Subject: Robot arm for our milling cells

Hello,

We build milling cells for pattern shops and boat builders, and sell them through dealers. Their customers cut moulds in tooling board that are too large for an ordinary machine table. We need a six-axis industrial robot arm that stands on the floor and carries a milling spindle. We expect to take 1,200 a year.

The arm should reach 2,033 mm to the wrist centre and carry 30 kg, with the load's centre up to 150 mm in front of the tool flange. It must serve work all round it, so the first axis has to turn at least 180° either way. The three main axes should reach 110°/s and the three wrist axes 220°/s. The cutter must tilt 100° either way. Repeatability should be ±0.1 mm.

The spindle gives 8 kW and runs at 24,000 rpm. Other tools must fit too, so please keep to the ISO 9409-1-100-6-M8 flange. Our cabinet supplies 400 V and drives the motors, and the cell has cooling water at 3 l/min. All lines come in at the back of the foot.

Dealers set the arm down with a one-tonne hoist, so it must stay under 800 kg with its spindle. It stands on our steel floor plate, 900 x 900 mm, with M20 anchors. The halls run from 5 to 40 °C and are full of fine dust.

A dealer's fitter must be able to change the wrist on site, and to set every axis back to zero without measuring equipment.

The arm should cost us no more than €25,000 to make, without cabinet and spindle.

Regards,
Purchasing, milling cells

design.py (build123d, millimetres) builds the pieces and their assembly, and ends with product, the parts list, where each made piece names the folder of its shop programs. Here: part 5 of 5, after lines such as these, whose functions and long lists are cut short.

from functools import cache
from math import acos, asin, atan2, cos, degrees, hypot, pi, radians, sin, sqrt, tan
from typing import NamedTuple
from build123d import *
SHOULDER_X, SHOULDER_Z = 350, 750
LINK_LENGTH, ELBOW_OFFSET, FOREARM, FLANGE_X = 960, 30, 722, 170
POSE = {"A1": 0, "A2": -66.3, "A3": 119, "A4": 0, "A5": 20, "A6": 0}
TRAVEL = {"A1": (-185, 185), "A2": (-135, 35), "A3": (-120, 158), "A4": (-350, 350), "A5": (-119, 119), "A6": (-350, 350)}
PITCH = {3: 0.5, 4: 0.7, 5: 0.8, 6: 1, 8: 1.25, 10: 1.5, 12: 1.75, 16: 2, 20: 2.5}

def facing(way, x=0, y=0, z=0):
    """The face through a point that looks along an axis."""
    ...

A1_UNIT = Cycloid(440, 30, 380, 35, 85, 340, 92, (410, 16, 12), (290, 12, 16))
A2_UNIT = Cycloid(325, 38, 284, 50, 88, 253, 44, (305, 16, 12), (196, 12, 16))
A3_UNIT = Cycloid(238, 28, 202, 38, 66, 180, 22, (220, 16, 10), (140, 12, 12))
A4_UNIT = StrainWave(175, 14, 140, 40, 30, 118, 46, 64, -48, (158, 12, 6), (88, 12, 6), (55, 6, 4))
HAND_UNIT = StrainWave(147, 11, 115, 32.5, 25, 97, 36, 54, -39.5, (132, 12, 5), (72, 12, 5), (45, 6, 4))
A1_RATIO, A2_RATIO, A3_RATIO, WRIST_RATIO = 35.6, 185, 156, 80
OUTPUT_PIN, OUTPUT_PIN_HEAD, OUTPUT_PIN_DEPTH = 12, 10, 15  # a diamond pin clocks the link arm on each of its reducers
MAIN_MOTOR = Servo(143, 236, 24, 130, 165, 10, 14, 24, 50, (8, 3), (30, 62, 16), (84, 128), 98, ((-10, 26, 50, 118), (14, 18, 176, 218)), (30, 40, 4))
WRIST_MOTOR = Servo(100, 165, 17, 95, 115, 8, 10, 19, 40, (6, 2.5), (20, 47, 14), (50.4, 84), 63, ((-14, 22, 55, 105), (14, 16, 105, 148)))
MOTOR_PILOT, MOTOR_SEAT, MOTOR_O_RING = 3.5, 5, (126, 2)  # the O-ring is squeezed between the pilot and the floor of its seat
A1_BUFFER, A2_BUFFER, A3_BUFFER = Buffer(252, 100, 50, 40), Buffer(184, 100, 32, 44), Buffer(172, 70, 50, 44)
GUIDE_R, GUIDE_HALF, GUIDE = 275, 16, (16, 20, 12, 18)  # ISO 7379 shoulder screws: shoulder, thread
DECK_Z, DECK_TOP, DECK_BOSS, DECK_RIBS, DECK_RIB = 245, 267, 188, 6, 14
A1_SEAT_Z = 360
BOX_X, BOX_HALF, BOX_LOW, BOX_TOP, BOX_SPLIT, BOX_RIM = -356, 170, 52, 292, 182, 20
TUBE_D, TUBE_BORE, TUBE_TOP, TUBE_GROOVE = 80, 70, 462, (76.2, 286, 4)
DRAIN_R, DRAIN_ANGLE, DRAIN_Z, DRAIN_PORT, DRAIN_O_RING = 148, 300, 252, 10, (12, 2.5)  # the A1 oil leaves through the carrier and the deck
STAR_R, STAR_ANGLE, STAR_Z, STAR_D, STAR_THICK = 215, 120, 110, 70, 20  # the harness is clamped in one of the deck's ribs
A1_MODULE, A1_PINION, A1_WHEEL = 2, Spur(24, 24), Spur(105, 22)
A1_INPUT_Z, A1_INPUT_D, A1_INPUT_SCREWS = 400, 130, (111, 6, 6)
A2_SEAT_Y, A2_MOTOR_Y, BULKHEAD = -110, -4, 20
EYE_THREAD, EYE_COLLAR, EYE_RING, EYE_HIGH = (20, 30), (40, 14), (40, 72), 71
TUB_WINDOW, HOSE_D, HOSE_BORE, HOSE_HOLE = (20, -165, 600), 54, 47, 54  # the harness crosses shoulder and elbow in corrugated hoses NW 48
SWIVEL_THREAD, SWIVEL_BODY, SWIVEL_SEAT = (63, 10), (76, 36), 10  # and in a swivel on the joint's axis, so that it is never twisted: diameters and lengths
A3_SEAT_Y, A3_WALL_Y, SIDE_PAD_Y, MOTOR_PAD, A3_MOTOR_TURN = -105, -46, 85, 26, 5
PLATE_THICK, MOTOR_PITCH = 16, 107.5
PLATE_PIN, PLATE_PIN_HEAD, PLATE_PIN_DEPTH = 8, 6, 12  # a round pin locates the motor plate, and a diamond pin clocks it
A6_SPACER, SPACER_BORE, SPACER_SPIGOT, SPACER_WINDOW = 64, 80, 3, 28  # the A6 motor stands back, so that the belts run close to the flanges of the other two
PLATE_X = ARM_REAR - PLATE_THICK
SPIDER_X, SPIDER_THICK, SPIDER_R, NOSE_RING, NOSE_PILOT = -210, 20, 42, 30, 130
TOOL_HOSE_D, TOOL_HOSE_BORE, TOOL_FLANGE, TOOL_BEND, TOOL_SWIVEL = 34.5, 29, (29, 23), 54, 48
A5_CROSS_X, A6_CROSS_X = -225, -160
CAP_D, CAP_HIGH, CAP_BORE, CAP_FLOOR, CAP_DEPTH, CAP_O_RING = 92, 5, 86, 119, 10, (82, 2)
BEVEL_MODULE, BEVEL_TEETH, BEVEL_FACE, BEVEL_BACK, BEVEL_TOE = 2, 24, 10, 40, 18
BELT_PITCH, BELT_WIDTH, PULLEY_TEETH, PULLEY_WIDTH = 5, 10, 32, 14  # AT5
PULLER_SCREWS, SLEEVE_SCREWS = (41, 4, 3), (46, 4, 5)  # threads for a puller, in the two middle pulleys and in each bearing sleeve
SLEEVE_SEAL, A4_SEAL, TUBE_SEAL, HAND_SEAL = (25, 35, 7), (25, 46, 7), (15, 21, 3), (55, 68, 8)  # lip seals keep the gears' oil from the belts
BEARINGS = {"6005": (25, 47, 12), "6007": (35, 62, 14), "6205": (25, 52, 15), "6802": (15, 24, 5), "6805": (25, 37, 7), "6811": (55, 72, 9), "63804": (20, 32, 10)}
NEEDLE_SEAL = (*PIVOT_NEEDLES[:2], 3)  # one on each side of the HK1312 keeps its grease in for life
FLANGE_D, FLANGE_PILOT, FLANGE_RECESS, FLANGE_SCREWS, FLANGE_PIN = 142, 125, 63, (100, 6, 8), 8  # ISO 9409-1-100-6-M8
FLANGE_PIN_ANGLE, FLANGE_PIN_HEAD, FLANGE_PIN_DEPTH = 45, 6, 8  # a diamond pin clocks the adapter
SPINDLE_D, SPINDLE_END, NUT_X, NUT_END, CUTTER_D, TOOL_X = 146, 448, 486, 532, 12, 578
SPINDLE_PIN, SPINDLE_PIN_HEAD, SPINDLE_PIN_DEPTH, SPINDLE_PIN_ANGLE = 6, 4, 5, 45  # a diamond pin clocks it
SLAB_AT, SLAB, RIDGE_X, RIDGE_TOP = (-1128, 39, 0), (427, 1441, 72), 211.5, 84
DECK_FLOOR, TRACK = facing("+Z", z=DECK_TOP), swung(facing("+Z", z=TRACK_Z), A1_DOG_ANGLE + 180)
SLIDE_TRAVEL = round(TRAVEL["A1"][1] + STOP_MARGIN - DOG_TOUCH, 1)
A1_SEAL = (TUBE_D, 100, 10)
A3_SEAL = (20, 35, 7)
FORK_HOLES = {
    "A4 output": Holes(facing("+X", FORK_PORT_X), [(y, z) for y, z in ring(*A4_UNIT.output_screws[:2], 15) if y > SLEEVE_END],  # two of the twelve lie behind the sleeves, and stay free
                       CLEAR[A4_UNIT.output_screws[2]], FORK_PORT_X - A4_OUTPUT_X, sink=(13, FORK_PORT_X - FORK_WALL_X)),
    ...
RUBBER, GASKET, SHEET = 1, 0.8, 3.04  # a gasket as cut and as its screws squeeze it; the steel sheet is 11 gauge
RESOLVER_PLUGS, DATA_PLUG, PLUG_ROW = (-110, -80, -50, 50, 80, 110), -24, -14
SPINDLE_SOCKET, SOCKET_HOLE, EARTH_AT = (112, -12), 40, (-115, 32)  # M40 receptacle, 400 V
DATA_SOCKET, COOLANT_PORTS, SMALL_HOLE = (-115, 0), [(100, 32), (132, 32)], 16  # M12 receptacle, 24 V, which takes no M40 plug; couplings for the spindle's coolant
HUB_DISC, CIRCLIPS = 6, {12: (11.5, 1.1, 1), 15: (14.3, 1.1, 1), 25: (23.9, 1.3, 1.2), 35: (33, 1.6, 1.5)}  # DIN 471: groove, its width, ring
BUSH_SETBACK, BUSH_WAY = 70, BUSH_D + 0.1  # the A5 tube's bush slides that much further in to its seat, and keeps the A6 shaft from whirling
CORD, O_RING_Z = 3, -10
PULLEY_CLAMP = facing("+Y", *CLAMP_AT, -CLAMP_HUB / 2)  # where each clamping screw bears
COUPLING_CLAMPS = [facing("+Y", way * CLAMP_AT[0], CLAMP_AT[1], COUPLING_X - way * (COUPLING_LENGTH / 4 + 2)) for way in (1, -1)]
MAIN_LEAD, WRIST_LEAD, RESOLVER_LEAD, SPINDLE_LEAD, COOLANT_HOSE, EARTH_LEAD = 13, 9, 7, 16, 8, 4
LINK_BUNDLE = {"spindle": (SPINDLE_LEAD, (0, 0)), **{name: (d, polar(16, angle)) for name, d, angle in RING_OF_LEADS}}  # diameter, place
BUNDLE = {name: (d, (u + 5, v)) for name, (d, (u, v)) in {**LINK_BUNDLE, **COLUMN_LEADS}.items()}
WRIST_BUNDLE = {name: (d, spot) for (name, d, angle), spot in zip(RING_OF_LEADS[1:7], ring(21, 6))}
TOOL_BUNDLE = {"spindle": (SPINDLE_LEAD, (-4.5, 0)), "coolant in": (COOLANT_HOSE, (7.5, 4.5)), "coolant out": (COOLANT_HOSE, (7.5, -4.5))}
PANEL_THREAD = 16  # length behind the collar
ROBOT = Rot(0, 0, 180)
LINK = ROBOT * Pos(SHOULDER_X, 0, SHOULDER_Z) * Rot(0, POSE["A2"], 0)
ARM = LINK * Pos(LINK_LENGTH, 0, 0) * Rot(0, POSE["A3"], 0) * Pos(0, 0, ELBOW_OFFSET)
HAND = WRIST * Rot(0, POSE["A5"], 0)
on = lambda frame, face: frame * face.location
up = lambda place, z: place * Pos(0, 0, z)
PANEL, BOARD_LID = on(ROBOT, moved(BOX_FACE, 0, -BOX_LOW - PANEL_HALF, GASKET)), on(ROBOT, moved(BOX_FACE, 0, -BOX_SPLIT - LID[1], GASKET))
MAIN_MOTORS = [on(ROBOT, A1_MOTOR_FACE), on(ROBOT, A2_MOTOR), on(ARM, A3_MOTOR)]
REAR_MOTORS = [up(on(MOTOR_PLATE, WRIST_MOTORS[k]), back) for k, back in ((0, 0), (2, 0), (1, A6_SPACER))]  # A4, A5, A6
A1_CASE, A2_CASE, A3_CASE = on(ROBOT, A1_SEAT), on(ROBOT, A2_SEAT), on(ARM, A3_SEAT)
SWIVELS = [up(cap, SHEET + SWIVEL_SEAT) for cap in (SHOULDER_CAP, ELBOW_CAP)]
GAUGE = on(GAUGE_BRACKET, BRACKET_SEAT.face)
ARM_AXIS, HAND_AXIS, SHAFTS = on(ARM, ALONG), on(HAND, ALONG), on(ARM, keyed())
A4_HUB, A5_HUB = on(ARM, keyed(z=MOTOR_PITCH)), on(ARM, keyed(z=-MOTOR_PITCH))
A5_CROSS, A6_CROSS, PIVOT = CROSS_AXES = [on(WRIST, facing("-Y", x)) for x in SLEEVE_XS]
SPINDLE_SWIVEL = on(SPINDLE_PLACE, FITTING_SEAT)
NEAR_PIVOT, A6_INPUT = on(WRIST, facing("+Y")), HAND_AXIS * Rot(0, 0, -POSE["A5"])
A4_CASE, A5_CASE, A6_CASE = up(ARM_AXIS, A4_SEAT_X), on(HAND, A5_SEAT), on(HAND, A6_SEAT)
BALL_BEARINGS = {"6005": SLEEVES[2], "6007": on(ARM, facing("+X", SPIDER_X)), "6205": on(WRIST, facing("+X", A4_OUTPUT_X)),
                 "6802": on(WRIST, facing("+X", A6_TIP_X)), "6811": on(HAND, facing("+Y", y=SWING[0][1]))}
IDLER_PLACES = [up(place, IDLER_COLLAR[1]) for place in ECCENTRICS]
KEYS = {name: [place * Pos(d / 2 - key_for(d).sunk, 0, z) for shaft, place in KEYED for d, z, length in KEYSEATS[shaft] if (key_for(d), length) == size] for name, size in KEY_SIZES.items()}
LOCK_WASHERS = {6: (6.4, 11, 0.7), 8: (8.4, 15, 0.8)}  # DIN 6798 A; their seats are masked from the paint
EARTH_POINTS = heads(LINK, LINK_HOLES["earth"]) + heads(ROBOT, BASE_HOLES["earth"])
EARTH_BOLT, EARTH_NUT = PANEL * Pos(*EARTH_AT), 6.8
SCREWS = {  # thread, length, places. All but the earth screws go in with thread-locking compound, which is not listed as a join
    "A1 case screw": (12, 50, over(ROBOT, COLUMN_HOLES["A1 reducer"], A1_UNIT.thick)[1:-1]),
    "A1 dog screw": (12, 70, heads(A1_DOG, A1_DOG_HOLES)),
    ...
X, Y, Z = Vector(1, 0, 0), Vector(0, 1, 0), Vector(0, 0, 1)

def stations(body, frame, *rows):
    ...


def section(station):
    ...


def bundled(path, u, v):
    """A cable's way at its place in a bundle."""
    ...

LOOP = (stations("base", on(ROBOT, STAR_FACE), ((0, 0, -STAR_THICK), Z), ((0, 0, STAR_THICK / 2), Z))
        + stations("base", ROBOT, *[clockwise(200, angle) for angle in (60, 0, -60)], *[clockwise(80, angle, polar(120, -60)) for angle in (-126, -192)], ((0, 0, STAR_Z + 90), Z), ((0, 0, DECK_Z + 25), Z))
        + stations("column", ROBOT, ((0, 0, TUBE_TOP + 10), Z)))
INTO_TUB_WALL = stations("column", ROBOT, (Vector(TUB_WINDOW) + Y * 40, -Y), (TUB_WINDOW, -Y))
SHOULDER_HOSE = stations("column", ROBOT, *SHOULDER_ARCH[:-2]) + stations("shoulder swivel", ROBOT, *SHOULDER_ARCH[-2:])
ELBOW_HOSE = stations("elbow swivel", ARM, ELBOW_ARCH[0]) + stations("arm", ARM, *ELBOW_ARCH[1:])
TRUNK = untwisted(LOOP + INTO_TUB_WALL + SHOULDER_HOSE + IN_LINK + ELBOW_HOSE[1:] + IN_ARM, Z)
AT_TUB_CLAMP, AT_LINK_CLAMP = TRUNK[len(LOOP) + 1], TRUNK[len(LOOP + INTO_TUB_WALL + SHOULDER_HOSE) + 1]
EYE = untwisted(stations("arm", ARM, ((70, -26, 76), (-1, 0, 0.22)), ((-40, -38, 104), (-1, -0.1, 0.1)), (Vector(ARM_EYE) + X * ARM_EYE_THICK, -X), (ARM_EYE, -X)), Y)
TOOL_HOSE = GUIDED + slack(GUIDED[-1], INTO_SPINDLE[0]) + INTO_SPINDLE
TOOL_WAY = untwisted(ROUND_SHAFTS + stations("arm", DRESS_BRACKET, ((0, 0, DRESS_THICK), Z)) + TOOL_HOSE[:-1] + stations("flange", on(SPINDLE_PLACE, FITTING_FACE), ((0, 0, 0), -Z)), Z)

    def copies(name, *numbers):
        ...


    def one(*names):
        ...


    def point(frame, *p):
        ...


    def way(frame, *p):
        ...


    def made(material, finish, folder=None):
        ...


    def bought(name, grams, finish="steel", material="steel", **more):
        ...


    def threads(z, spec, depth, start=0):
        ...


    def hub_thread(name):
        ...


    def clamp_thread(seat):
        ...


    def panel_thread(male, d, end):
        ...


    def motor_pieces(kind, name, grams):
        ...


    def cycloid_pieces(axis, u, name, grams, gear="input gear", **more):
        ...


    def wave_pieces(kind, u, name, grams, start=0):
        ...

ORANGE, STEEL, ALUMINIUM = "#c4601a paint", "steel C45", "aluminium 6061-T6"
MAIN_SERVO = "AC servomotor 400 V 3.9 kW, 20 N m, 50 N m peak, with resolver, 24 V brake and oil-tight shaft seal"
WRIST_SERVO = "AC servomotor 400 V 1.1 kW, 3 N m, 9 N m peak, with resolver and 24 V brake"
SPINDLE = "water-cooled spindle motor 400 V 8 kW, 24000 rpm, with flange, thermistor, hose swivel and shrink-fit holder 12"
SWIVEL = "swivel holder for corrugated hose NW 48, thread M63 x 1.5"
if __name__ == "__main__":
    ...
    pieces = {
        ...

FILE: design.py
        **{name: made("case-hardening steel 16MnCr5", "steel") for name in ("A1 wheel", "A1 pinion")},
        "Tool flange": made(STEEL, ORANGE),
        "Motor spacer": made(ALUMINIUM, "black paint"),
        "Retainer": made("steel DC01", "zinc steel"),
        **{name: made("rubber NBR", "black rubber") for name in ("Gasket", "Box gasket")},
        "Gauge bracket": made(ALUMINIUM, "chrome"),
        "Gauge holder": made(ALUMINIUM, "chrome"),
        "Resolver board": made("FR4", "green plastic"),
        **motor_pieces("Main", MAIN_SERVO, (3600, 1400, 6500, 5650, 1950, 200, 250)),
        "A2 motor cover": bought(MAIN_SERVO, 1400, "light grey paint", "aluminium"),
        "Main motor seal": bought(MAIN_SERVO, 2, "black rubber", "rubber FKM"),
        **motor_pieces("Wrist", WRIST_SERVO, (1300, 700, 1700, 1300, 650, 120, 110)),
        **cycloid_pieces("A1", A1_UNIT, "hollow cycloidal reducer, size 320, 35.6 to 1", (30000, 24000, 2200, 8000, 4600), "reducer input", threads=threads(A1_SEAT_Z - A1_INPUT_Z, A1_INPUT_SCREWS, -14)),
        **cycloid_pieces("A2", A2_UNIT, f"cycloidal reducer, size 320, {A2_RATIO} to 1", (19000, 19000, 1700, 7400, 600), threads=hub_thread("A2 input gear")),
        **cycloid_pieces("A3", A3_UNIT, "cycloidal reducer, size 160, 156 to 1", (7500, 8000, 1100, 1900, 700), threads=hub_thread("A3 input gear")),
        **wave_pieces("A4", A4_UNIT, "hollow strain wave reducer, size 40, 80 to 1, flange with 24 holes", (5300, 1800, 380), 15),
        **wave_pieces("Hand", HAND_UNIT, "hollow strain wave reducer, size 32, high torque, 80 to 1", (3100, 1050, 250)),
        **{f"{name} {side}": bought(f"deep groove ball bearing {name}-2RS", grams)
           for name, masses in (("6005", (27, 53)), ("6007", (50, 100)), ("6205", (42, 86)), ("6802", (3, 4)), ("6805", (8, 14)), ("6811", (28, 55)), ("63804", (9, 16))) for side, grams in zip(("inner", "outer"), masses)},
        **{f"Pulley {d}": bought(f"flanged toothed pulley AT5, {PULLEY_TEETH} teeth, bore {d} with keyway", grams, "aluminium", "aluminium") for d, grams in ((12, 73), (25, 58))},
        **{f"Pulley {d}": bought(f"toothed pulley AT5, {PULLEY_TEETH} teeth, bore {d} with keyway and puller threads", grams, "aluminium", "aluminium", threads=threads(PULLEY_WIDTH, PULLER_SCREWS, PULLEY_WIDTH, 45))
           for d, grams in ((22, 54), (35, 32))},
        "Plain pulley 25": bought(f"toothed pulley AT5, {PULLEY_TEETH} teeth, bore 25 with keyway", 52, "aluminium", "aluminium"),
        "Motor pulley": bought(f"flanged toothed pulley AT5, {PULLEY_TEETH} teeth, clamping hub, bore 19 with keyway", 115, "aluminium", "aluminium", threads=[clamp_thread(PULLEY_CLAMP)]),
        **{f"Mitre gear {d}": bought(f"mitre gear, module {BEVEL_MODULE}, {BEVEL_TEETH} teeth, hardened, bore {d} with keyway", grams) for d, grams in ((15, 125), (25, 110))},
        **{f"Circlip {d}": bought(f"circlip DIN 471 {d}", grams, "blackened steel", "spring steel", flexible=True) for d, grams in zip(CIRCLIPS, (0.55, 0.7, 1.9, 4))},
        **{name: bought(f"toothed belt {BELT_WIDTH} AT5 / {2 * centres + PULLEY_TEETH * BELT_PITCH:g}", grams, "black rubber", "TPU")
           for name, centres, grams in (("Motor belt", MOTOR_PITCH, 13), ("A5 belt", -A5_CROSS_X, 21), ("A6 belt", -A6_CROSS_X, 16))},
        "Key": bought("parallel key DIN 6885-3 5 x 3 x 12", 1.3),
        "Long key": bought("parallel key DIN 6885-3 5 x 3 x 20", 2.2),
        "Pivot pulley key": bought("parallel key DIN 6885-1 4 x 4 x 12", 1.4),
        "Pivot hub key": bought("parallel key DIN 6885-1 4 x 4 x 20", 2.4),
        "End washer": bought("hardened shaft end washer 4.5 x 20 x 3", 7),
        "Tube needle bearing": bought("sealed and greased drawn cup needle bearing HK2220-2RS, 22 x 28 x 20", 26),
        "Pivot needle bearing": bought("greased drawn cup needle bearing HK1312, 13 x 19 x 12", 10),
        "Thrust bearing": bought("thrust ball bearing 51102, 15 x 28 x 9", 24),
        "Shaft bush": bought("plain bush 15 x 19 x 12", 9, "bronze", "sintered bronze"),
        "Coupling": bought("single-disc servo coupling 19 / 15, 20 N m, 0.5 of end float either way, clamping hubs with keyways", 165, "aluminium", "aluminium", threads=[clamp_thread(seat) for seat in COUPLING_CLAMPS]),
        **{name: bought("radial shaft seal {} x {} x {}".format(*size), grams, "black rubber", "rubber FKM")
           for name, size, grams in (("A1 shaft seal", A1_SEAL, 45), ("A3 shaft seal", A3_SEAL, 8), ("A4 shaft seal", A4_SEAL, 13), ("Sleeve seal", SLEEVE_SEAL, 5), ("Tube seal", TUBE_SEAL, 0.7),
                                     ("Needle seal", NEEDLE_SEAL, 0.6), ("Hand seal", HAND_SEAL, 16))},
        "Gear shim": bought("shim ring 25 x 29 x 1, chosen from a set in steps of 0.05", 1.3),
        "Pulley shim": bought("shim ring 35 x 42 x 1", 3.3),
        **{name: bought(f"polyurethane buffer block {buffer.length} x {buffer.width} x {buffer.high}, 92 Shore A", grams, "black rubber", "TPU")
           for name, buffer, grams in (("A1 buffer", A1_BUFFER, 235), ("A2 buffer", A2_BUFFER, 165), ("A3 buffer", A3_BUFFER, 178))},
        "Guide screw": bought("shoulder screw ISO 7379 16 x 20, thread M12", 82, "blackened steel", threads=[{"male": True, "d": GUIDE[2], "pitch": PITCH[GUIDE[2]], "from": [0, 0, 0], "to": [0, 0, -GUIDE[3]]}]),
        "Eye bolt": bought("eye bolt DIN580 M20, 1200 kg, steel C15E, zinc-plated", 419, "zinc steel",
                           threads=[{"male": True, "d": EYE_THREAD[0], "pitch": PITCH[EYE_THREAD[0]], "from": [0, 0, 0], "to": [0, 0, -EYE_THREAD[1]]}]),
        **{name: {"bought": "ORING {}x{}".format(*size), "material": "rubber NBR", "finish": "black rubber"}
           for name, size in (("Motor O-ring", MOTOR_O_RING), ("Tube O-ring", (round(TUBE_GROOVE[0]), CORD)), ("Drain O-ring", DRAIN_O_RING), ("Cap O-ring", CAP_O_RING))},
        "A2 washer": {"bought": "ISO7089 M16"},
        "A3 washer": {"bought": "ISO7089 M12"},
        "Earth washer": bought("serrated lock washer DIN 6798 A 6.4", 0.35, "zinc steel"),
        "Earth bolt washer": bought("serrated lock washer DIN 6798 A 8.4", 0.8, "zinc steel"),
        **{name: bought(what, grams, "black rubber", "rubber EPDM") for name, what, grams in (
            ("Link clamp", "split cable clamp 54 for 11 lines", 44), ("Column grommet", "split clamping grommet for a 54 hole and 12 lines", 41), ("Tube bush", "edge guard bush for a 70 tube", 8),
            ("Cable star", "split cable clamp 70 for 16 lines", 85), ("Inlet grommet", "split clamping grommet for a 54 hole and 11 lines", 41),
            ("Outlet grommet", "split clamping grommet for a 32 hole and 3 lines", 14), ("Lead clamp", "split cable clamp 36 for 6 cables", 17),
            ("A3 lead grommet", "split cable grommet for a 40 hole and 2 cables", 18), ("Lead grommet", "split cable grommet for a 15 hole, 16 deep, and a 9 cable", 2.9),
            ("Resolver lead grommet", "split cable grommet for a 15 hole, 16 deep, and a 7 cable", 3.5))},
        "Window plug": bought("sealing plug 28", 1.8, "black plastic", "TPE"),
        "Oil cap": bought("sealing cap 36", 3.5, "black rubber", "rubber NBR"),  # shuts the hand's oil room off from the pivot cap
        "Hose flange": bought("flange holder for corrugated hose NW 48", 32, "black plastic", "PA6"),
        "Hose elbow": bought("flanged elbow for corrugated hose NW 29", 55, "black plastic", "PA6"),
        "Guide ring": bought("guide ring with foot for corrugated hose NW 29", 55, "black plastic", "PA6"),
        "Swivel body": bought(SWIVEL, 80, "black plastic", "PA6", threads=panel_thread(True, SWIVEL_THREAD[0], -SWIVEL_THREAD[1])),
        "Swivel ring": bought(SWIVEL, 19, "black plastic", "PA6"),
        "Swivel nut": bought("lock nut M63 x 1.5", 8, "black plastic", "PA6", threads=panel_thread(False, SWIVEL_THREAD[0], 6)),
        "Guide nut": {"bought": "ISO4032 M5"},
        "Shaft plug": bought("sealing plug 19", 1.2, "black rubber", "rubber NBR"),
        "Gauge plug": bought("protective plug 28", 1, "#c4601a plastic", "TPE"),
        "Fork plug": bought("sealing plug 13", 0.6, "#c4601a plastic", "TPU"),
        "Motor connector": bought("modular bulkhead connector size 24, 500 V, 9 x 40 A and 24 x 16 A", 320, "grey paint", "aluminium"),
        "Receptacle": bought("M40 power receptacle 630 V 70 A, 8 poles, for a 40 hole", 220, "nickel", "brass", threads=panel_thread(True, SOCKET_HOLE, -PANEL_THREAD)),
        "Data receptacle": bought("M12 data receptacle 30 V, 8 poles, for a 16 hole", 35, "nickel", "brass", threads=panel_thread(True, SMALL_HOLE, -PANEL_THREAD)),
        "Coolant coupling": bought("bulkhead push-in coupling for an 8 hose", 45, "nickel", "brass", threads=panel_thread(True, SMALL_HOLE, -PANEL_THREAD)),
        "Receptacle nut": bought("lock nut M40 x 1.5", 24, "nickel", "brass", threads=panel_thread(False, SOCKET_HOLE, 5)),
        "Panel nut": bought("lock nut M16 x 1.5", 4, "nickel", "brass", threads=panel_thread(False, SMALL_HOLE, 4)),
        "Connector nut": {"bought": "ISO4032 M4"},
        "Earth nut": {"bought": "ISO4032 M8"},
        "Plate pin": {"bought": f"ISO2338 {PLATE_PIN}x{2 * PLATE_PIN_DEPTH}"},
        **{name: bought(f"hardened diamond locating pin, head {head} x {depth}, shank {shank} p6 x {depth}", grams)
           for name, shank, head, depth, grams in (("Output pin", OUTPUT_PIN, OUTPUT_PIN_HEAD, OUTPUT_PIN_DEPTH, 18), ("Plate diamond pin", PLATE_PIN, PLATE_PIN_HEAD, PLATE_PIN_DEPTH, 6.2),
                                                   ("Flange pin", FLANGE_PIN, FLANGE_PIN_HEAD, FLANGE_PIN_DEPTH, 4.1), ("Spindle pin", SPINDLE_PIN, SPINDLE_PIN_HEAD, SPINDLE_PIN_DEPTH, 1.4))},
        **{name: {"bought": f"{(standard or ['ISO4762'])[0]} M{thread}x{length}"} for name, (thread, length, places, *standard) in SCREWS.items()},
        "Spindle body": bought(SPINDLE, 14000, "black paint", "aluminium"),
        "Spindle rotor": bought(SPINDLE, 6500, "blackened steel"),
        "Spindle swivel": bought(SPINDLE, 12, "black plastic", "PA6"),
        "Cutter": bought("ball-nose cutter 12, high-speed steel", 64),
        "Workpiece": bought("block of tooling board", 27000, "#66707a plastic", "MDF", prop=True)}
    for name, piece in pieces.items():
        if "folder" in piece:
            piece["folder"] = name.lower().replace(" ", "_")

    def motor(kind, k, turning=False):
        cover = {("Main", 2): "A2 motor cover-1", ("Main", 3): "Main motor cover-2"}.get((kind, k), f"{kind} motor cover-{k}")
        return [f"{kind} motor {part}-{k}" for part in ["case", "stator", "brake", "resolver"] + ["seal"] * (kind == "Main") + ["rotor"] * turning] + [cover] + copies(f"{kind} motor bearing", 2 * k - 1, 2 * k)

    def fixed(axis):
        return [f"{axis} reducer case-1", *copies(f"{axis} main bearing", 1, 2)]

    def carrier(axis):
        return [f"{axis} reducer carrier-1", *copies(f"{axis} cycloid disc", 1, 2)]

    FORK_PLUGS = copies("Fork plug", *range(1, len(FORK_HOLES["A4 output"].spots) + 1))
    FORK_SLEEVES = copies("Bearing sleeve", 1, 2) + one("Pivot sleeve")
    A2_WASHERS, A3_WASHERS = copies("A2 washer", *range(1, A2_UNIT.output_screws[1] + 1)), copies("A3 washer", *range(1, A3_UNIT.output_screws[1] + 1))
    ARM_GROMMETS = one("Inlet grommet", "Outlet grommet", "Lead clamp", "A3 lead grommet")
    PLATE_DOWELS = one("Plate pin", "Plate diamond pin")
    PLATE_GROMMETS = copies("Lead grommet", 1, 2, 3) + copies("Resolver lead grommet", 1, 2, 3)
    bodies = {
        "base": one("Base", "Cable tube", "Tube O-ring", "Box gasket", "Connector plate", "Motor connector", "Earth nut", "Board cover", "Resolver board") + carrier("A1"),
        "A1 stop": one("A1 stop slide"),
        "column": one("Column", "A1 O-ring", "A2 O-ring", "A1 shaft seal", "A1 stop dog", "Column grommet", "Hose flange") + fixed("A1") + fixed("A2") + motor("Main", 1) + motor("Main", 2) + copies("Motor O-ring", 1, 2)
        + copies("Eye bolt", 1, 2) + copies("Hose flange screw")[:4]
        + copies("A2 buffer", 1, 2) + copies("Buffer screw", 3, 4) + copies("A1 case screw") + copies("A1 dog screw") + copies("A2 case screw") + copies("Main motor screw")[:8] + copies("Oil plug")[:4],
        "A1 wheel": one("A1 wheel", "A1 reducer input") + copies("A1 wheel screw"),
        "A1 rotor": ["Main motor rotor-1", "A1 pinion-1", "Hub screw-1"],
        "A2 rotor": ["Main motor rotor-2", "A2 input gear-1", "Hub screw-2"],
        "link arm": one("Link arm", "Shoulder cap", "Elbow cap", "Gauge bracket", "Gauge holder", "Gauge plug", "Link earth screw", "Earth washer", "Link clamp") + carrier("A2") + carrier("A3")
        + copies("Swivel body", 1, 2) + copies("Swivel nut", 1, 2) + copies("Output pin", 1, 2) + A2_WASHERS + A3_WASHERS + copies("A2 output screw") + copies("A3 output screw") + copies("Cap screw") + copies("Bracket screw"),
        "arm": one("Arm", "Hood", "Motor plate", "Motor spacer", "Window plug", "Wrist neck", "A3 O-ring", "A3 shaft seal", "A4 unit housing", "6007 outer") + ARM_GROMMETS + PLATE_GROMMETS + fixed("A3") + motor("Main", 3)
        + motor("Wrist", 1) + motor("Wrist", 2) + motor("Wrist", 3) + copies("A3 buffer", 1, 2) + copies("Buffer screw", 5, 6) + PLATE_DOWELS + copies("Motor belt", 1, 2) + copies("Main motor screw")[8:]
        + one("Dress bracket", "Hose elbow", "Guide ring") + ["Hose flange-2"] + copies("Hose flange screw")[4:] + copies("Dress screw") + copies("Guide nut", 1, 2)
        + copies("Nut bar", 1, 2, 3, 4) + copies("Oil plug", 5, 6) + [copy for name in ("A3 case", "Hood", "Plate", "Wrist motor", "Belt motor", "Neck", "A4 case") for copy in copies(f"{name} screw")],
        "A3 rotor": ["Main motor rotor-3", "A3 input gear-1", "Hub screw-3"],
        "A4 rotor": ["Wrist motor rotor-1", "Motor pulley-1", "Clamp screw-1"],
        "A5 rotor": ["Wrist motor rotor-2", "Motor pulley-2", "Clamp screw-2"],
        "A4 tube": one("A4 tube", "A4 input hub", "A4 wave generator", "Pulley 35", "6007 inner", "Tube needle bearing", "Pulley shim") + copies("Circlip 35", 1, 2) + copies("Key", 1, 2) + copies("A4 hub screw"),
        "fork": one("Fork", "A4 unit output", "Hand unit output", "Retainer", "Gasket", "Belt cover", "Pivot cap", "A5 belt", "A6 belt", "6205 outer", "6802 outer", "6811 inner", "Idler spacer")
        + one("A5 pilot", "Cap stud", "Cap O-ring", "A4 shaft seal") + copies("Sleeve seal", 1, 2, 3) + copies("Oil plug", 7, 8)
        + FORK_SLEEVES + one("6005 outer") + copies("6805 outer", *range(1, 6)) + FORK_PLUGS + copies("Eccentric", 1, 2) + copies("63804 inner", 1, 2)
        + [copy for name in ("Fork", "A5 output", "Retainer", "A5 idler", "A6 idler", "Belt cover") for copy in copies(f"{name} screw")],
        "A5 idler": ["63804 outer-1"],
        "A6 idler": ["63804 outer-2"],
        "A5 tube": one("A5 tube", "Pulley 22", "Mitre gear 25", "6205 inner", "Shaft bush", "Tube seal", "Gear shim") + ["Circlip 25-4"] + copies("Key", 3, 4),
        "A6 shaft": one("A6 shaft", "Coupling", "Mitre gear 15", "6802 inner", "Thrust spacer", "Thrust bearing", "Circlip 15", "Long key") + ["Wrist motor rotor-3", "Key-5"] + copies("Clamp screw", 3, 4),
        "A5 cross shaft": ["A5 cross shaft-1", "Mitre gear 25-2", "Gear shim-2", "Gear shim-6", "Plain pulley 25-1", "Circlip 25-1", "Circlip 25-5"] + copies("Key", 6, 7) + copies("6805 inner", 1, 2),
        "A6 cross shaft": ["A6 cross shaft-1", "Mitre gear 25-3", "Gear shim-3", "Gear shim-7", "Plain pulley 25-2", "Circlip 25-2", "Circlip 25-6", "Shaft plug-1"] + copies("Key", 8, 9) + copies("6805 inner", 3, 4),
        "pivot tube": ["A6 cross shaft-2", "Mitre gear 25-4", "Gear shim-4", "Gear shim-8", "Pulley 25-1", "Circlip 25-3", "Circlip 25-7", "Shaft bush-2", "Tube seal-2", "Pivot needle bearing-1"] + copies("Needle seal", 1, 2)
        + copies("Key", 10, 11) + ["6005 inner-1", "6805 inner-5"],
        "pivot shaft": one("Pivot shaft", "A5 input hub", "Hand wave generator", "Pulley 12", "Circlip 12", "End washer", "Pivot screw", "Oil cap", "Pivot hub key", "Pivot pulley key") + copies("A5 hub screw"),
        "hand": one("Swing housing", "6811 outer", "Hand seal") + copies("Oil plug", 9, 10) + copies("Hand unit housing", 1, 2) + copies("A5 case screw") + copies("A6 case screw"),
        "A6 input": ["A6 input shaft-1", "Hand wave generator-2", "Mitre gear 25-5", "Gear shim-5", "Key-12"] + copies("A6 hub screw"),
        "flange": one("Tool flange", "Flange pin", "Spindle adapter", "Spindle pin", "Spindle body") + ["Hand unit output-2"] + copies("Flange screw") + copies("Adapter screw") + copies("Spindle screw"),
        "shoulder swivel": ["Swivel ring-1"],
        "elbow swivel": ["Swivel ring-2"],
        "spindle swivel": one("Spindle swivel"),
        "spindle rotor": one("Spindle rotor", "Cutter")}

    pressed = [("Cable tube-1", "Base-1"), ("A1 shaft seal-1", "Column-1"), ("A3 shaft seal-1", "Arm-1"), ("Gauge plug-1", "Gauge holder-1"), ("Gauge holder-1", "Gauge bracket-1"), ("Flange pin-1", "Tool flange-1"),
               ("Cap O-ring-1", "Pivot cap-1"), ("Cap O-ring-1", "Fork-1"), ("Spindle pin-1", "Spindle adapter-1"), ("Column grommet-1", "Column-1"), ("Link clamp-1", "Link arm-1"),
               ("A4 shaft seal-1", "A4 unit output-1"), ("Hand seal-1", "Swing housing-1"), ("Tube seal-1", "A5 tube-1"), ("Tube seal-2", "A6 cross shaft-2"), ("Shaft plug-1", "A6 cross shaft-1"),
               ("A4 input hub-1", "A4 tube-1"), ("Pulley 35-1", "A4 tube-1"), ("6007 inner-1", "A4 tube-1"), ("Tube needle bearing-1", "A4 tube-1"),
               ("Pulley 22-1", "A5 tube-1"), ("Mitre gear 25-1", "A5 tube-1"), ("6205 inner-1", "A5 tube-1"), ("Shaft bush-1", "A5 tube-1"), ("6205 outer-1", "Fork-1"),
               ("Mitre gear 15-1", "A6 shaft-1"), ("6802 inner-1", "A6 shaft-1"), ("6811 outer-1", "Swing housing-1"),
               ("Oil cap-1", "Hand wave generator-1"), ("Pulley 12-1", "Pivot shaft-1"), ("Mitre gear 25-5", "A6 input shaft-1"), ("Cable star-1", "Base-1"),
               ("Window plug-1", "Motor spacer-1"), *[(copy, "A6 cross shaft-2") for copy in ("Shaft bush-2", "Pivot needle bearing-1", "Needle seal-1", "Needle seal-2")],
               ("Cutter-1", "Spindle rotor-1"),  # a shrink fit
               *[(copy, "Motor plate-1") for copy in PLATE_GROMMETS], *[(copy, "Arm-1") for copy in PLATE_DOWELS + ARM_GROMMETS],
               *[(copy, "Fork-1") for copy in FORK_PLUGS + FORK_SLEEVES],
               *[pair for k in (1, 2) for pair in ((f"Output pin-{k}", "Link arm-1"), (f"Tube bush-{k}", "Cable tube-1"), (f"63804 inner-{k}", f"Eccentric-{k}"))]]
    bonded = [("6811 inner-1", "Pivot sleeve-1")]  # by bearing retainer of medium strength, put only on the end of the nose that stays outside the seal
    clamped = [("Motor pulley-1", "Wrist motor rotor-1"), ("Motor pulley-2", "Wrist motor rotor-2"), ("Coupling-1", "Wrist motor rotor-3"), ("Coupling-1", "A6 shaft-1")]
    CROSS_SHAFTS = ("A5 cross shaft-1", "A6 cross shaft-1", "A6 cross shaft-2")
    CROSS_BEARINGS = ((("6805", 1), ("6805", 2)), (("6805", 3), ("6805", 4)), (("6005", 1), ("6805", 5)))  # under the pulley, and behind the gear
    for k, (shaft, sleeve, pair, pulley) in enumerate(zip(CROSS_SHAFTS, FORK_SLEEVES, CROSS_BEARINGS, ("Plain pulley 25-1", "Plain pulley 25-2", "Pulley 25-1")), 1):
        pressed += [(copy, shaft) for copy in [pulley, f"Mitre gear 25-{k + 1}", *[f"{name} inner-{n}" for name, n in pair]]]
        pressed += [(copy, sleeve) for copy in [f"Sleeve seal-{k}", "{} outer-{}".format(*pair[1])]]

    def hinge(name, parent, child, place):
        joint = {"name": name, "type": "hinge", "on": parent, "moves": child, "at": point(place, 0, 0, 0), "axis": way(place, 0, 0, 1)}
        return {**joint, "range": [round(end - POSE[name], 1) for end in TRAVEL[name]]} if name in TRAVEL else joint

    # The ranges are the controller's limits; A1, A2 and A3 meet their buffers just beyond them.
    # The pivot tube runs in a sleeve of the fork, but is hinged on the hand, whose gear it drives
    joints = [hinge("A1", "base", "column", A1_CASE), hinge("A2", "column", "link arm", on(LINK, facing("+Y", y=A2_SEAT_Y))),
              hinge("A3", "link arm", "arm", on(LINK, facing("+Y", LINK_LENGTH, A3_SEAT_Y))), hinge("A4", "arm", "fork", A4_CASE),
              hinge("A5", "fork", "hand", NEAR_PIVOT), hinge("A6", "hand", "flange", A6_CASE), hinge("spindle", "flange", "spindle rotor", up(HAND_AXIS, SPINDLE_END)),
              {**hinge("A1 stop", "base", "A1 stop", on(ROBOT, TRACK)), "range": [-SLIDE_TRAVEL, SLIDE_TRAVEL]},
              *[hinge(body, parent, body, place) for body, parent, place in (
                  ("A1 wheel", "column", A1_CASE), ("A1 rotor", "column", MAIN_MOTORS[0]), ("A2 rotor", "column", MAIN_MOTORS[1]), ("A3 rotor", "arm", MAIN_MOTORS[2]),
                  ("A4 tube", "arm", up(SHAFTS, SPIDER_X)), ("A4 rotor", "arm", up(A4_HUB, PLATE_X)), ("A5 rotor", "arm", up(A5_HUB, PLATE_X)),
                  ("A5 tube", "fork", BALL_BEARINGS["6205"]), ("A6 shaft", "fork", BALL_BEARINGS["6802"]), ("A5 cross shaft", "fork", up(A5_CROSS, BEVEL_BACK)),
                  ("A6 cross shaft", "fork", up(A6_CROSS, BEVEL_BACK)), ("pivot shaft", "fork", up(PIVOT, BEVEL_BACK)), ("pivot tube", "hand", up(PIVOT, BEVEL_BACK)), ("A6 input", "hand", A6_CASE),
                  ("A5 idler", "fork", IDLER_PLACES[0]), ("A6 idler", "fork", IDLER_PLACES[1]),
                  ("shoulder swivel", "link arm", SWIVELS[0]), ("elbow swivel", "link arm", SWIVELS[1]), ("spindle swivel", "flange", SPINDLE_SWIVEL))]]

    def geared(follows, drive, ratio, *between, **more):
        return {"follows": follows, "drive": drive, "ratio": ratio, "between": list(between), **more}

    def belted(follows, drive, belt, *between):
        return {"follows": follows, "drive": drive, "between": list(between), "belt": belt}

    # The A5 and A6 motors also turn once with each turn of A4, and the A6 motor once with each turn of A5; the controller cancels both.
    couples = [geared("A1 wheel", "A1", A1_RATIO, "A1 reducer input-1", "A1 reducer carrier-1", unit=True),
               geared("A1 rotor", "A1 wheel", A1_WHEEL.teeth / A1_PINION.teeth, "A1 pinion-1", "A1 wheel-1"),
               geared("A2 rotor", "A2", A2_RATIO, "A2 input gear-1", "A2 reducer carrier-1", unit=True),
               geared("A3 rotor", "A3", -A3_RATIO, "A3 input gear-1", "A3 reducer carrier-1", unit=True),
               geared("A4 tube", "A4", -WRIST_RATIO, "A4 wave generator-1", "A4 unit output-1", unit=True),
               belted("A4 rotor", "A4 tube", "Motor belt-1", "Motor pulley-1", "Pulley 35-1"),
               geared("pivot shaft", "A5", -WRIST_RATIO - 1, "Hand wave generator-1", "Hand unit housing-1", unit=True),
               belted("A5 cross shaft", "pivot shaft", "A5 belt-1", "Plain pulley 25-1", "Pulley 12-1"),
               geared("A5 tube", "A5 cross shaft", 1, "Mitre gear 25-1", "Mitre gear 25-2"),
               belted("A5 rotor", "A5 tube", "Motor belt-2", "Motor pulley-2", "Pulley 22-1"),
               geared("A6 input", "A6", -WRIST_RATIO, "Hand wave generator-2", "Hand unit output-2", unit=True),
               geared("pivot tube", "A6 input", -1, "Mitre gear 25-4", "Mitre gear 25-5"),
               belted("A6 cross shaft", "pivot tube", "A6 belt-1", "Plain pulley 25-2", "Pulley 25-1"),
               geared("A6 shaft", "A6 cross shaft", 1, "Mitre gear 15-1", "Mitre gear 25-3")]

    def drive(joint, kind, k, rated, peak, speed, **more):
        return {"joint": joint, "by": [f"{kind} motor stator-{k}", f"{kind} motor rotor-{k}"], "rated": rated, "peak": peak, "speed": speed, "brake": True, **more}

    drives = [drive("A1", "Main", 1, 2600, 6400, 128), drive("A2", "Main", 2, 2850, 6700, 126), drive("A3", "Main", 3, 1600, 4000, 140),
              drive("A4", "Wrist", 1, 165, 500, 260), drive("A5", "Wrist", 2, 153, 395, 245, **{"with": "A4"}), drive("A6", "Wrist", 3, 153, 395, 322, **{"with": "A4"}),
              {"joint": "spindle", "by": one("Spindle body", "Spindle rotor"), "rated": 6.4, "peak": 8, "speed": 144000}]

    def put(what, place=None, travel=0):
        """A step of assembly: the copies come along the Z of a place, from that far."""
        step = {"put": [what] if isinstance(what, str) else what}
        return {**step, "from": way(place, 0, 0, 1 if travel > 0 else -1), "travel": abs(travel)} if place else step

    def screw_in(name, first=1, last=None, travel=0):
        return put(copies(name)[first - 1:last], SCREWS[name][2][first - 1], travel or SCREWS[name][1] + 5)

    def key_in(k, name="Key"):
        return put(f"{name}-{k}", KEYS[name][k - 1] * Rot(0, 90, 0), 5)

    def fit(name, place, travel, *steps):
        """A group is built aside, and then put in."""
        return [{"group": name, "steps": [step for item in steps for step in (item if isinstance(item, list) else [item])]}, put(f"@{name}", place, travel)]

    def laid(belt):
        """An endless belt is laid over its flanged pulley and slid onto the plain one; "wound" stands for that"""
        return {"put": [belt], "in_place": "wound"}

    def bearing(name, k=1):
        return [f"{name} inner-{k}", f"{name} outer-{k}"]

    def cartridge(k, place):
        inside = {1: [], 2: [put("Shaft plug-1", place, -12)], 3: [put("Shaft bush-2", place, -18), put("Tube seal-2", place, -6),
                                                                  put("Needle seal-1", place, 22), put("Pivot needle bearing-1", place, 18), put("Needle seal-2", place, 6)]}[k]
        mouth, nose = CROSS_BEARINGS[k - 1]
        return fit(f"cartridge {k}", place, 170, put(FORK_SLEEVES[k - 1]), put(f"Sleeve seal-{k}", place, -18), put(bearing(*mouth), place, BEARINGS[mouth[0]][2] + 3),
                   put(CROSS_SHAFTS[k - 1], place, 95), put(f"Circlip 25-{k + 4}", place, -35), put(f"Gear shim-{k + 5}", place, -35), put(bearing(*nose), place, -35),
                   inside, put(f"Gear shim-{k + 1}", place, -25), key_in(4 + 2 * k), put(f"Mitre gear 25-{k + 1}", place, -25))

    def belt_motor(k, place):
        return [*fit(f"A{k + 3} motor", place, -50, put(motor("Wrist", k, True)), put(f"Motor pulley-{k}", place, 40), screw_in("Clamp screw", k, k)),
                put(copies("Nut bar", 2 * k - 1, 2 * k), place, 10), screw_in("Belt motor screw", 4 * k - 3, 4 * k)]

    def plug_in(*numbers):
        return [screw_in("Oil plug", k, k) for k in numbers]

    def hub_screw(k):
        return screw_in("Hub screw", k, k)

    def idler(k):
        return [*fit(f"A{k + 4} idler", PIVOT, 40, put(f"Eccentric-{k}"), put(bearing("63804", k), PIVOT, 12)), screw_in(f"A{k + 4} idler screw")]

    order = [
        put("Base-1"), *fit("cable tube", ROBOT, 180, put("Cable tube-1"), put("Tube O-ring-1", ROBOT, -50), put("Tube bush-2", ROBOT, 15)), put("Tube bush-1", ROBOT, -15),
        put("Cable star-1", section(TRUNK[1]), 25), put("Earth washer-2", ROBOT, -5), screw_in("Base earth screw"), screw_in("Drain plug"), put("Drain O-ring-1", ROBOT, 10),
        put(["A1 stop slide-1", *copies("A1 buffer", 1, 2)], ROBOT, 150), put(copies("Guide screw", 1, 2), ROBOT, 45), screw_in("Buffer screw", 1, 2, 60), put("Box gasket-1", PANEL, 5),
        *fit("panel", PANEL, 30, put("Connector plate-1"), put("Motor connector-1", PANEL, 22), screw_in("Connector screw"), put(copies("Connector nut", 1, 2, 3, 4), PANEL, -8),
             put(one("Receptacle", "Data receptacle") + copies("Coolant coupling", 1, 2), PANEL, 20), put(one("Receptacle nut") + copies("Panel nut", 1, 2, 3), PANEL, -16),
             put("Earth bolt washer-1", PANEL, 5), screw_in("Earth bolt"), put("Earth bolt washer-2", PANEL, -25), put("Earth nut-1", PANEL, -25), put("Earth nut-2", PANEL, -18)),
        screw_in("Panel screw"),
        *fit("board", PANEL, 30, put("Board cover-1"), put("Resolver board-1", PANEL, -20), screw_in("Board screw")), screw_in("Board cover screw"),
        *fit("column", ROBOT, 230, put("Column-1"), put(copies("Eye bolt", 1, 2), ROBOT, 40),
             fit("A1 reducer", A1_CASE, 70, put(fixed("A1") + carrier("A1") + one("A1 reducer input")), put("A1 O-ring-1", A1_CASE, -30), put("A1 wheel-1", ROBOT, 10), screw_in("A1 wheel screw")),
             screw_in("A1 case screw"), put("A1 stop dog-1", ROBOT, -50), screw_in("A1 dog screw"),
             put("Column grommet-1", A2_CASE, 25), put("Hose flange-1", A2_CASE, 10), screw_in("Hose flange screw", 1, 4)),
        screw_in("A1 output screw"), put("A1 shaft seal-1", ROBOT, 20), screw_in("Oil plug", 1, 2), put("Motor O-ring-1", ROBOT, 10),
        *fit("A1 motor", ROBOT, 420, put(motor("Main", 1, True)), put("A1 pinion-1", ROBOT, -50), hub_screw(1)), screw_in("Main motor screw", 1, 4),
        *fit("A2 reducer", A2_CASE, 110, put(fixed("A2") + carrier("A2")), put("A2 O-ring-1", A2_CASE, -45)), screw_in("A2 case screw"),
        put(copies("A2 buffer", 1, 2), A2_CASE, 60), screw_in("Buffer screw", 3, 4, 60), screw_in("Oil plug", 3, 4), put("Motor O-ring-2", A2_CASE, -10),
        *fit("A2 motor", A2_CASE, -260, put(motor("Main", 2, True)), put("A2 input gear-1", A2_CASE, 50), hub_screw(2)), screw_in("Main motor screw", 5, 8),
        *fit("link arm", A2_CASE, 80, put("Link arm-1"), put(copies("Output pin", 1, 2), A2_CASE, -60), put("Link clamp-1", section(AT_LINK_CLAMP), -25),
             put("Earth washer-1", A2_CASE, 5), screw_in("Link earth screw"),
             fit("gauge", A2_CASE, -10, put("Gauge bracket-1"), put("Gauge holder-1", GAUGE, 20), put("Gauge plug-1", GAUGE, 10)), screw_in("Bracket screw")),
        put(A2_WASHERS, A2_CASE, 5), screw_in("A2 output screw"),
        *fit("arm", A3_CASE, -70, put("Arm-1"), put("A3 shaft seal-1", A3_CASE, 100), put(one("Inlet grommet", "Outlet grommet"), A3_CASE, 25), put("A3 lead grommet-1", A3_CASE, -12),
             put("Hose flange-2", A3_CASE, 10), screw_in("Hose flange screw", 5, 8), put("Lead clamp-1", SHAFTS, -18), plug_in(5, 6),
             fit("A3 reducer", A3_CASE, 90, put(fixed("A3") + carrier("A3")), put("A3 O-ring-1", A3_CASE, -35)), screw_in("A3 case screw"),
             put(copies("A3 buffer", 1, 2), A3_CASE, 55), screw_in("Buffer screw", 5, 6, 60),
             fit("A3 motor", A3_CASE, -190, put(motor("Main", 3, True)), put("A3 input gear-1", A3_CASE, 50), hub_screw(3)), screw_in("Main motor screw", 9, 12)),
        put(A3_WASHERS, A3_CASE, 5), screw_in("A3 output screw"),
        *fit("dress bracket", A3_CASE, 10, put("Dress bracket-1"), put("Guide ring-1", A3_CASE, 5), screw_in("Dress screw", 5, 6), put(copies("Guide nut", 1, 2), A3_CASE, -12)),
        put("Hose elbow-1", A3_CASE, 5), screw_in("Dress screw", 1, 4),
        put("Wrist neck-1", SHAFTS, 10), screw_in("Neck screw", travel=150),
        *fit("A4 drive", SHAFTS, 685, put(one("A4 unit housing", "A4 unit output", "A4 wave generator")), put("A4 shaft seal-1", SHAFTS, 15),
             fit("A4 tube", SHAFTS, -10, put("A4 tube-1"), put("Tube needle bearing-1", SHAFTS, -24), put("Circlip 35-1", SHAFTS, -35), put("Circlip 35-2", SHAFTS, 32), key_in(2), put("A4 input hub-1", SHAFTS, 30)),
             screw_in("A4 hub screw")),
        screw_in("A4 case screw"), put(bearing("6007"), SHAFTS, -40), put("Pulley shim-1", SHAFTS, -25), key_in(1), put("Pulley 35-1", SHAFTS, -25),  # a tie rod through the tube draws them on
        *fit("fork", SHAFTS, 720, put("Fork-1"), screw_in("Oil plug", 7, 8),
             fit("A6 shaft", SHAFTS, -160, put("A6 shaft-1"), put("Circlip 15-1", SHAFTS, 75), key_in(5), put("Mitre gear 15-1", SHAFTS, 75), put(bearing("6802"), SHAFTS, 10),
                 put("Thrust spacer-1", SHAFTS, -800), put("Thrust bearing-1", SHAFTS, -765)),
             fit("A5 tube", SHAFTS, -765, put("A5 tube-1"), put("Shaft bush-1", SHAFTS, BUSH_SETBACK + 18), put("Tube seal-1", SHAFTS, 6), put("Circlip 25-4", SHAFTS, 45), put(bearing("6205"), SHAFTS, 45),
                 put("Gear shim-1", SHAFTS, 25), key_in(4), put("Mitre gear 25-1", SHAFTS, 25))),
        screw_in("Fork screw", travel=190), put(FORK_PLUGS, SHAFTS, 12), key_in(3), put("Pulley 22-1", SHAFTS, -50), key_in(1, "Long key"),
        *cartridge(1, A5_CROSS), *cartridge(2, A6_CROSS),
        *fit("hand", SHAFTS, 200, put("Swing housing-1"), put("Hand seal-1", PIVOT, 22), put(bearing("6811"), PIVOT, 12), plug_in(9, 10),
             fit("A6 unit", HAND_AXIS, 140, put(["Hand unit housing-2", "Hand unit output-2", "Hand wave generator-2"]), put("A6 input shaft-1", HAND_AXIS, -10), screw_in("A6 hub screw"),
                 put("Gear shim-5", HAND_AXIS, -25), key_in(12), put("Mitre gear 25-5", HAND_AXIS, -25)), screw_in("A6 case screw"),
             fit("A5 unit", PIVOT, -75, put(one("Hand unit housing", "Hand unit output", "Hand wave generator")), put("A5 input hub-1", PIVOT, 22), screw_in("A5 hub screw")), screw_in("A5 case screw")),
        *fit("pivot shaft", PIVOT, 180, put("Pivot shaft-1"), key_in(1, "Pivot hub key")),  # its keyway is in sight through the open near side
        put("End washer-1", PIVOT, -95), screw_in("Pivot screw", travel=105), put("Oil cap-1", PIVOT, -65),
        put("A5 pilot-1", PIVOT, -55), *cartridge(3, PIVOT),  # both sides of A5 are centred before its screws go in
        screw_in("A5 output screw"), screw_in("Cap stud"), *fit("pivot cap", PIVOT, -20, put("Pivot cap-1"), put("Cap O-ring-1", PIVOT, 15)),
        put("Retainer-1", PIVOT, 45), screw_in("Retainer screw"), key_in(9), key_in(11), put(["Plain pulley 25-2", "Pulley 25-1"], PIVOT, 40), put(copies("Circlip 25", 2, 3), PIVOT, 25),
        *idler(2), laid("A6 belt-1"), put("Idler spacer-1", PIVOT, 30), *idler(1),
        key_in(7), key_in(1, "Pivot pulley key"), put(["Plain pulley 25-1", "Pulley 12-1"], PIVOT, 20), put(["Circlip 25-1", "Circlip 12-1"], PIVOT, 6), laid("A5 belt-1"),
        put("Gasket-1", PIVOT, 25), put("Belt cover-1", PIVOT, 25), screw_in("Belt cover screw"),
        # The two belt motors come up slid inward, with their belts hung on; these are laid over the middle pulleys through the plate's open seat, and the motors drawn out.
        put(PLATE_DOWELS, SHAFTS, -15), *fit("motor plate", SHAFTS, -90, put("Motor plate-1"), put(PLATE_GROMMETS, SHAFTS, -PLATE_THICK - 2), belt_motor(1, A4_HUB), belt_motor(2, A5_HUB)),
        screw_in("Plate screw"), laid("Motor belt-1"), laid("Motor belt-2"), put("Motor spacer-1", SHAFTS, -35),
        *fit("A6 motor", SHAFTS, -75, put(motor("Wrist", 3, True)), put("Coupling-1", SHAFTS, 30), screw_in("Clamp screw", 3, 3)), screw_in("Wrist motor screw"),
        screw_in("Clamp screw", 4, 4, 65), put("Window plug-1", A3_CASE, -12),
        put("Hood-1", A3_CASE, -260), screw_in("Hood screw"),
        *[step for k, cap in enumerate(("Shoulder cap", "Elbow cap"), 1)
          for step in fit(cap.lower(), A2_CASE, 15, put(f"{cap}-1"), put([f"Swivel body-{k}", f"Swivel ring-{k}"], A2_CASE, 15), put(f"Swivel nut-{k}", A2_CASE, -12))], screw_in("Cap screw"),
        put("Tool flange-1", HAND_AXIS, 10), screw_in("Flange screw"), put("Flange pin-1", HAND_AXIS, 12), put("Spindle adapter-1", HAND_AXIS, 20), screw_in("Adapter screw", travel=50), put("Spindle pin-1", HAND_AXIS, 12),
        *fit("spindle", HAND_AXIS, 25, put(one("Spindle body", "Spindle rotor", "Spindle swivel")), put("Cutter-1", HAND_AXIS, 32)), screw_in("Spindle screw"),
        put("Workpiece-1", ROBOT * Rot(0, 90, 0), 500)]

    # Supply, from the cabinet, which holds the fuses, the amplifiers, and the two-channel stop circuit that cuts them and must be reset by hand:
    #   400 V three-phase from six servo amplifiers, through the motor connector: A1 to A3 13 A standing and 32 A peak on 4 x 4 mm2, A4 to A6 8 A peak on 4 x 1 mm2.
    #   24 V, 6 A for the six brakes: a pair in each motor's power cable. The brakes close when it is cut.
    #   400 V, 18 A from the spindle's inverter, through the M40 receptacle, on 4 x 6 mm2, with a pair for the spindle's thermistor, which trips the inverter.
    #   The cores are insulated for 90 C. Seven cables in one hose at 40 C bear 21 A on 6 mm2 and 17 A on 4 mm2 (IEC 60364-5-52, method B2).
    #   Water, 3 l/min from a chiller, through the two couplings and two hoses: it takes the spindle's 1.1 kW away with a rise of 5 K.
    #   24 V, 0.5 A and RS-422 for the resolver board, through the M12 receptacle and the board's own fuse. It excites and reads each resolver and thermistor on a cable of eight cores.
    #   Protective earth: from the motor connector to the earth bolt, on from there to the earth screws of base and link arm, and a core in each power cable.
    RISER, TO_LINK, INLET = TRUNK[:len(LOOP)], TRUNK[:len(LOOP + INTO_TUB_WALL + SHOULDER_HOSE)], TRUNK[:-1]

    def from_panel(u, v=0, back=PANEL_THREAD):
        start = stations("base", PANEL, ((u, v, SHEET - back), -Z))
        return start + stations("base", ROBOT, ((-225 + u / 6, 90 + u / 3, STAR_Z), (0.55, 0.8, 0))) * (u < BOX_HALF / 2)

    def from_board(y):
        return (stations("base", ROBOT, ((BOX_X - 4 - GASKET, y, DECK_Z - 22), X), ((-275, y, DECK_Z - 26), X - Z * 0.2))
                + stations("base", ROBOT, ((-205, 45 + 0.7 * y, 155), (0.25, 0.6 - y / 200, -0.6))))

    def into(body, place, m, k):
        """The last stretch, into the power plug (0) or the resolver plug (1) of a motor."""
        return stations(body, place, ((m.plugs[k][0], m.plug_y, m.plugs[k][2]), Z))

    def to_wrist_motor(name, k):
        place, x = REAR_MOTORS[int(name[1]) - 4], WRIST_MOTOR.plugs[k][0]
        down = stations("arm", ARM, ((-146 - 12 * k, -54, 55), -Z)) * (name[:2] != "A4")
        return bundled(EYE, *WRIST_BUNDLE[name][1]) + down + stations("arm", place, ((x, WRIST_MOTOR.plug_y, -PLATE_THICK - 18 - A6_SPACER * (name[:2] == "A6")), Z)) + into("arm", place, WRIST_MOTOR, k)

    def to_elbow_motor(k):
        return (stations("arm", ARM, ((80, 0, 50 + 14 * k), (-1, 0.1, 0.15)))
                + stations("arm", MAIN_MOTORS[2], ((MAIN_MOTOR.plugs[k][0], MAIN_MOTOR.plug_y, -20), Z)) + into("arm", MAIN_MOTORS[2], MAIN_MOTOR, k))

    TO_A1 = [stations("column", ROBOT, ((30, 80, 530), (0, 1, -0.3)), ((-25, 128, 470), (-1, 0, -0.3)), ((-98, 104, 464), (-1, -0.2, 0))),
             stations("column", ROBOT, ((-15, 75, 545), (-0.3, 1, 0.6)), ((-80, 102, 590), (-1, 0, 0.5)))]
    TO_A2 = [stations("column", ROBOT, ((40, 20, 700), (0.1, 0.1, 1)), ((125, 40, 798), X), ((205, 38, 804), (1, -0.2, 0.2)), ((318, 9, 846), X)),
             stations("column", ROBOT, ((30, 45, 700), (0.1, 0.1, 1)), ((125, 60, 802), X), ((205, 62, 806), (1, 0.2, 0.2)), ((305, 115, 846), (1, 0.8, 0.1)))]
    LUGS = -LOCK_WASHERS[8][2] - EARTH_NUT  # the earth leads' ring terminals lie between the two nuts

    def lead(name, start, path, end):
        return BUNDLE[name][0], start + bundled(RISER, *BUNDLE[name][1]) + bundled(path[len(RISER):], *{**BUNDLE, **LINK_BUNDLE}[name][1]) + end

    runs = [lead("A1 power", from_panel(-40, back=18), RISER, TO_A1[0] + into("column", MAIN_MOTORS[0], MAIN_MOTOR, 0)),
            lead("A2 power", from_panel(-24, back=18), RISER, TO_A2[0] + into("column", MAIN_MOTORS[1], MAIN_MOTOR, 0)),
            lead("A3 power", from_panel(-8, back=18), TRUNK, to_elbow_motor(0)),
            *[lead(f"A{k + 4} power", from_panel(8 + 16 * k, back=18), TRUNK, to_wrist_motor(f"A{k + 4} power", 0)) for k in range(3)],
            lead("A1 resolver", from_board(RESOLVER_PLUGS[0]), RISER, TO_A1[1] + into("column", MAIN_MOTORS[0], MAIN_MOTOR, 1)),
            lead("A2 resolver", from_board(RESOLVER_PLUGS[1]), RISER, TO_A2[1] + into("column", MAIN_MOTORS[1], MAIN_MOTOR, 1)),
            lead("A3 resolver", from_board(RESOLVER_PLUGS[2]), TRUNK, to_elbow_motor(1)),
            *[lead(f"A{k + 4} resolver", from_board(RESOLVER_PLUGS[3 + k]), TRUNK, to_wrist_motor(f"A{k + 4} resolver", 1)) for k in range(3)],
            *[lead(name, from_panel(*spot), INLET, bundled(TOOL_WAY, *TOOL_BUNDLE[name][1])) for name, spot in zip(TOOL_BUNDLE, (SPINDLE_SOCKET, *COOLANT_PORTS))],
            (RESOLVER_LEAD, stations("base", PANEL, ((*DATA_SOCKET, SHEET - PANEL_THREAD), -Z))
             + stations("base", ROBOT, ((-235, -85, 170), (0, 0.5, 1)), ((-290, DATA_PLUG, DECK_Z - 30), -X), ((BOX_X - 4 - GASKET, DATA_PLUG, DECK_Z - 22), -X))),
            (EARTH_LEAD, stations("base", PANEL, ((-48, 12, SHEET - 18), -Z), ((-70, 22, -36), -X), ((EARTH_AT[0] + 7, EARTH_AT[1], LUGS), -X))),
            (EARTH_LEAD, stations("base", PANEL, ((EARTH_AT[0] - 7, EARTH_AT[1], LUGS), -X), ((-140, 20, -40), -Z), ((-90, -40, -190), (0.3, -0.6, -1))) + stations("base", EARTH_POINTS[1], ((0, 0, 7), -Z))),
            lead("link earth", stations("base", PANEL, ((EARTH_AT[0], EARTH_AT[1], -22), -Z), ((-20, 20, -120), (1, 0, -0.4))), TO_LINK, stations("link arm", EARTH_POINTS[0], ((0, 0, 7), -Z))),
            (HOSE_D, SHOULDER_HOSE), (HOSE_D, ELBOW_HOSE), (TOOL_HOSE_D, TOOL_HOSE)]  # the three protective hoses
    cables = [{"d": d, "finish": "black rubber", "through": [[at.body, [round(v, 2) for v in at.at], [round(v, 4) for v in at.heading]] for at in path]} for d, path in runs]

    def reach(along, lift=0, lean=20):
        """The joint values that put the cutter's tip on the ridge of the work, that far along it, at a lean."""
        tool = Vector(-1, -1, 0).normalized() * sin(radians(lean)) - Z * cos(radians(lean))
        tip = (ROBOT.inverse() * Pos(*SLAB_AT) * Pos(RIDGE_X, along, RIDGE_TOP + lift + 1)).position
        centre, forearm = tip - tool * TOOL_X, hypot(FOREARM, ELBOW_OFFSET)
        out, high = hypot(centre.X, centre.Y) - SHOULDER_X, centre.Z - SHOULDER_Z
        span, corner = hypot(out, high), lambda a, b, opposite: degrees(acos((a * a + b * b - opposite * opposite) / (2 * a * b)))
        a1, a2 = -degrees(atan2(centre.Y, centre.X)), -degrees(atan2(high, out)) - corner(LINK_LENGTH, span, forearm)
        a3 = 180 - corner(LINK_LENGTH, forearm, span) + degrees(atan2(ELBOW_OFFSET, FOREARM))
        u = tool.rotate(Axis.Z, a1).rotate(Axis.Y, -a2 - a3)
        a4 = degrees(atan2(u.Y, -u.Z))
        return {axis: round(value - POSE[axis], 2) for axis, value in zip(POSE, (a1, a2, a3, a4, degrees(acos(u.X)), -a4))}

    cut = [reach(260, 150), *[reach(along) for along in range(260, 861, 100)], reach(860, 150)]
    show = [{"move": {**stop, "spindle": 720 * k}, "seconds": 0.3 if k > 1 else 1, "steady": k > 1} for k, stop in enumerate(cut, 1)]
    show += [{"move": {"A1": 110, "A2": -25, "A3": -45, "A4": 150, "A5": -60, "A6": -150}, "seconds": 1.5}, {"move": dict.fromkeys(POSE, 0), "seconds": 1.5}]
    product = {
        "name": "Six-axis industrial robot with a milling spindle", "yearly": 1200, "pieces": pieces, "bodies": bodies,
        "joins": [[*pair, "press"] for pair in pressed] + [[*pair, "clamp"] for pair in clamped] + [[*pair, "glue"] for pair in bonded],
        "followers": [{"joint": "A1 stop", "between": one("A1 stop slide", "A1 stop dog"), "pushed": True}],
        "stops": [{"joint": "A1 stop", "at": at, "between": ["A1 stop slide-1", f"A1 buffer-{k}"]} for k, at in ((1, -SLIDE_TRAVEL), (2, SLIDE_TRAVEL))],
        "joints": joints, "couples": couples, "drives": drives, "cables": cables, "order": order, "show": show,
        "tools": [{"on": "Tool flange-1", "at": point(HAND, FLANGE_X, 0, 0), "payload_kg": 30}],
        "stands": False, "mounted": ["Base-1"], "beside": ["Workpiece-1"],  # the floor's anchors and the work's clamps are left out
        "spec": {"grams": 665000 + 22000, "volts": 400, "mates": [["Tool flange-1", "PCD 100"]]}}  # the robot, and the spindle with its adapter
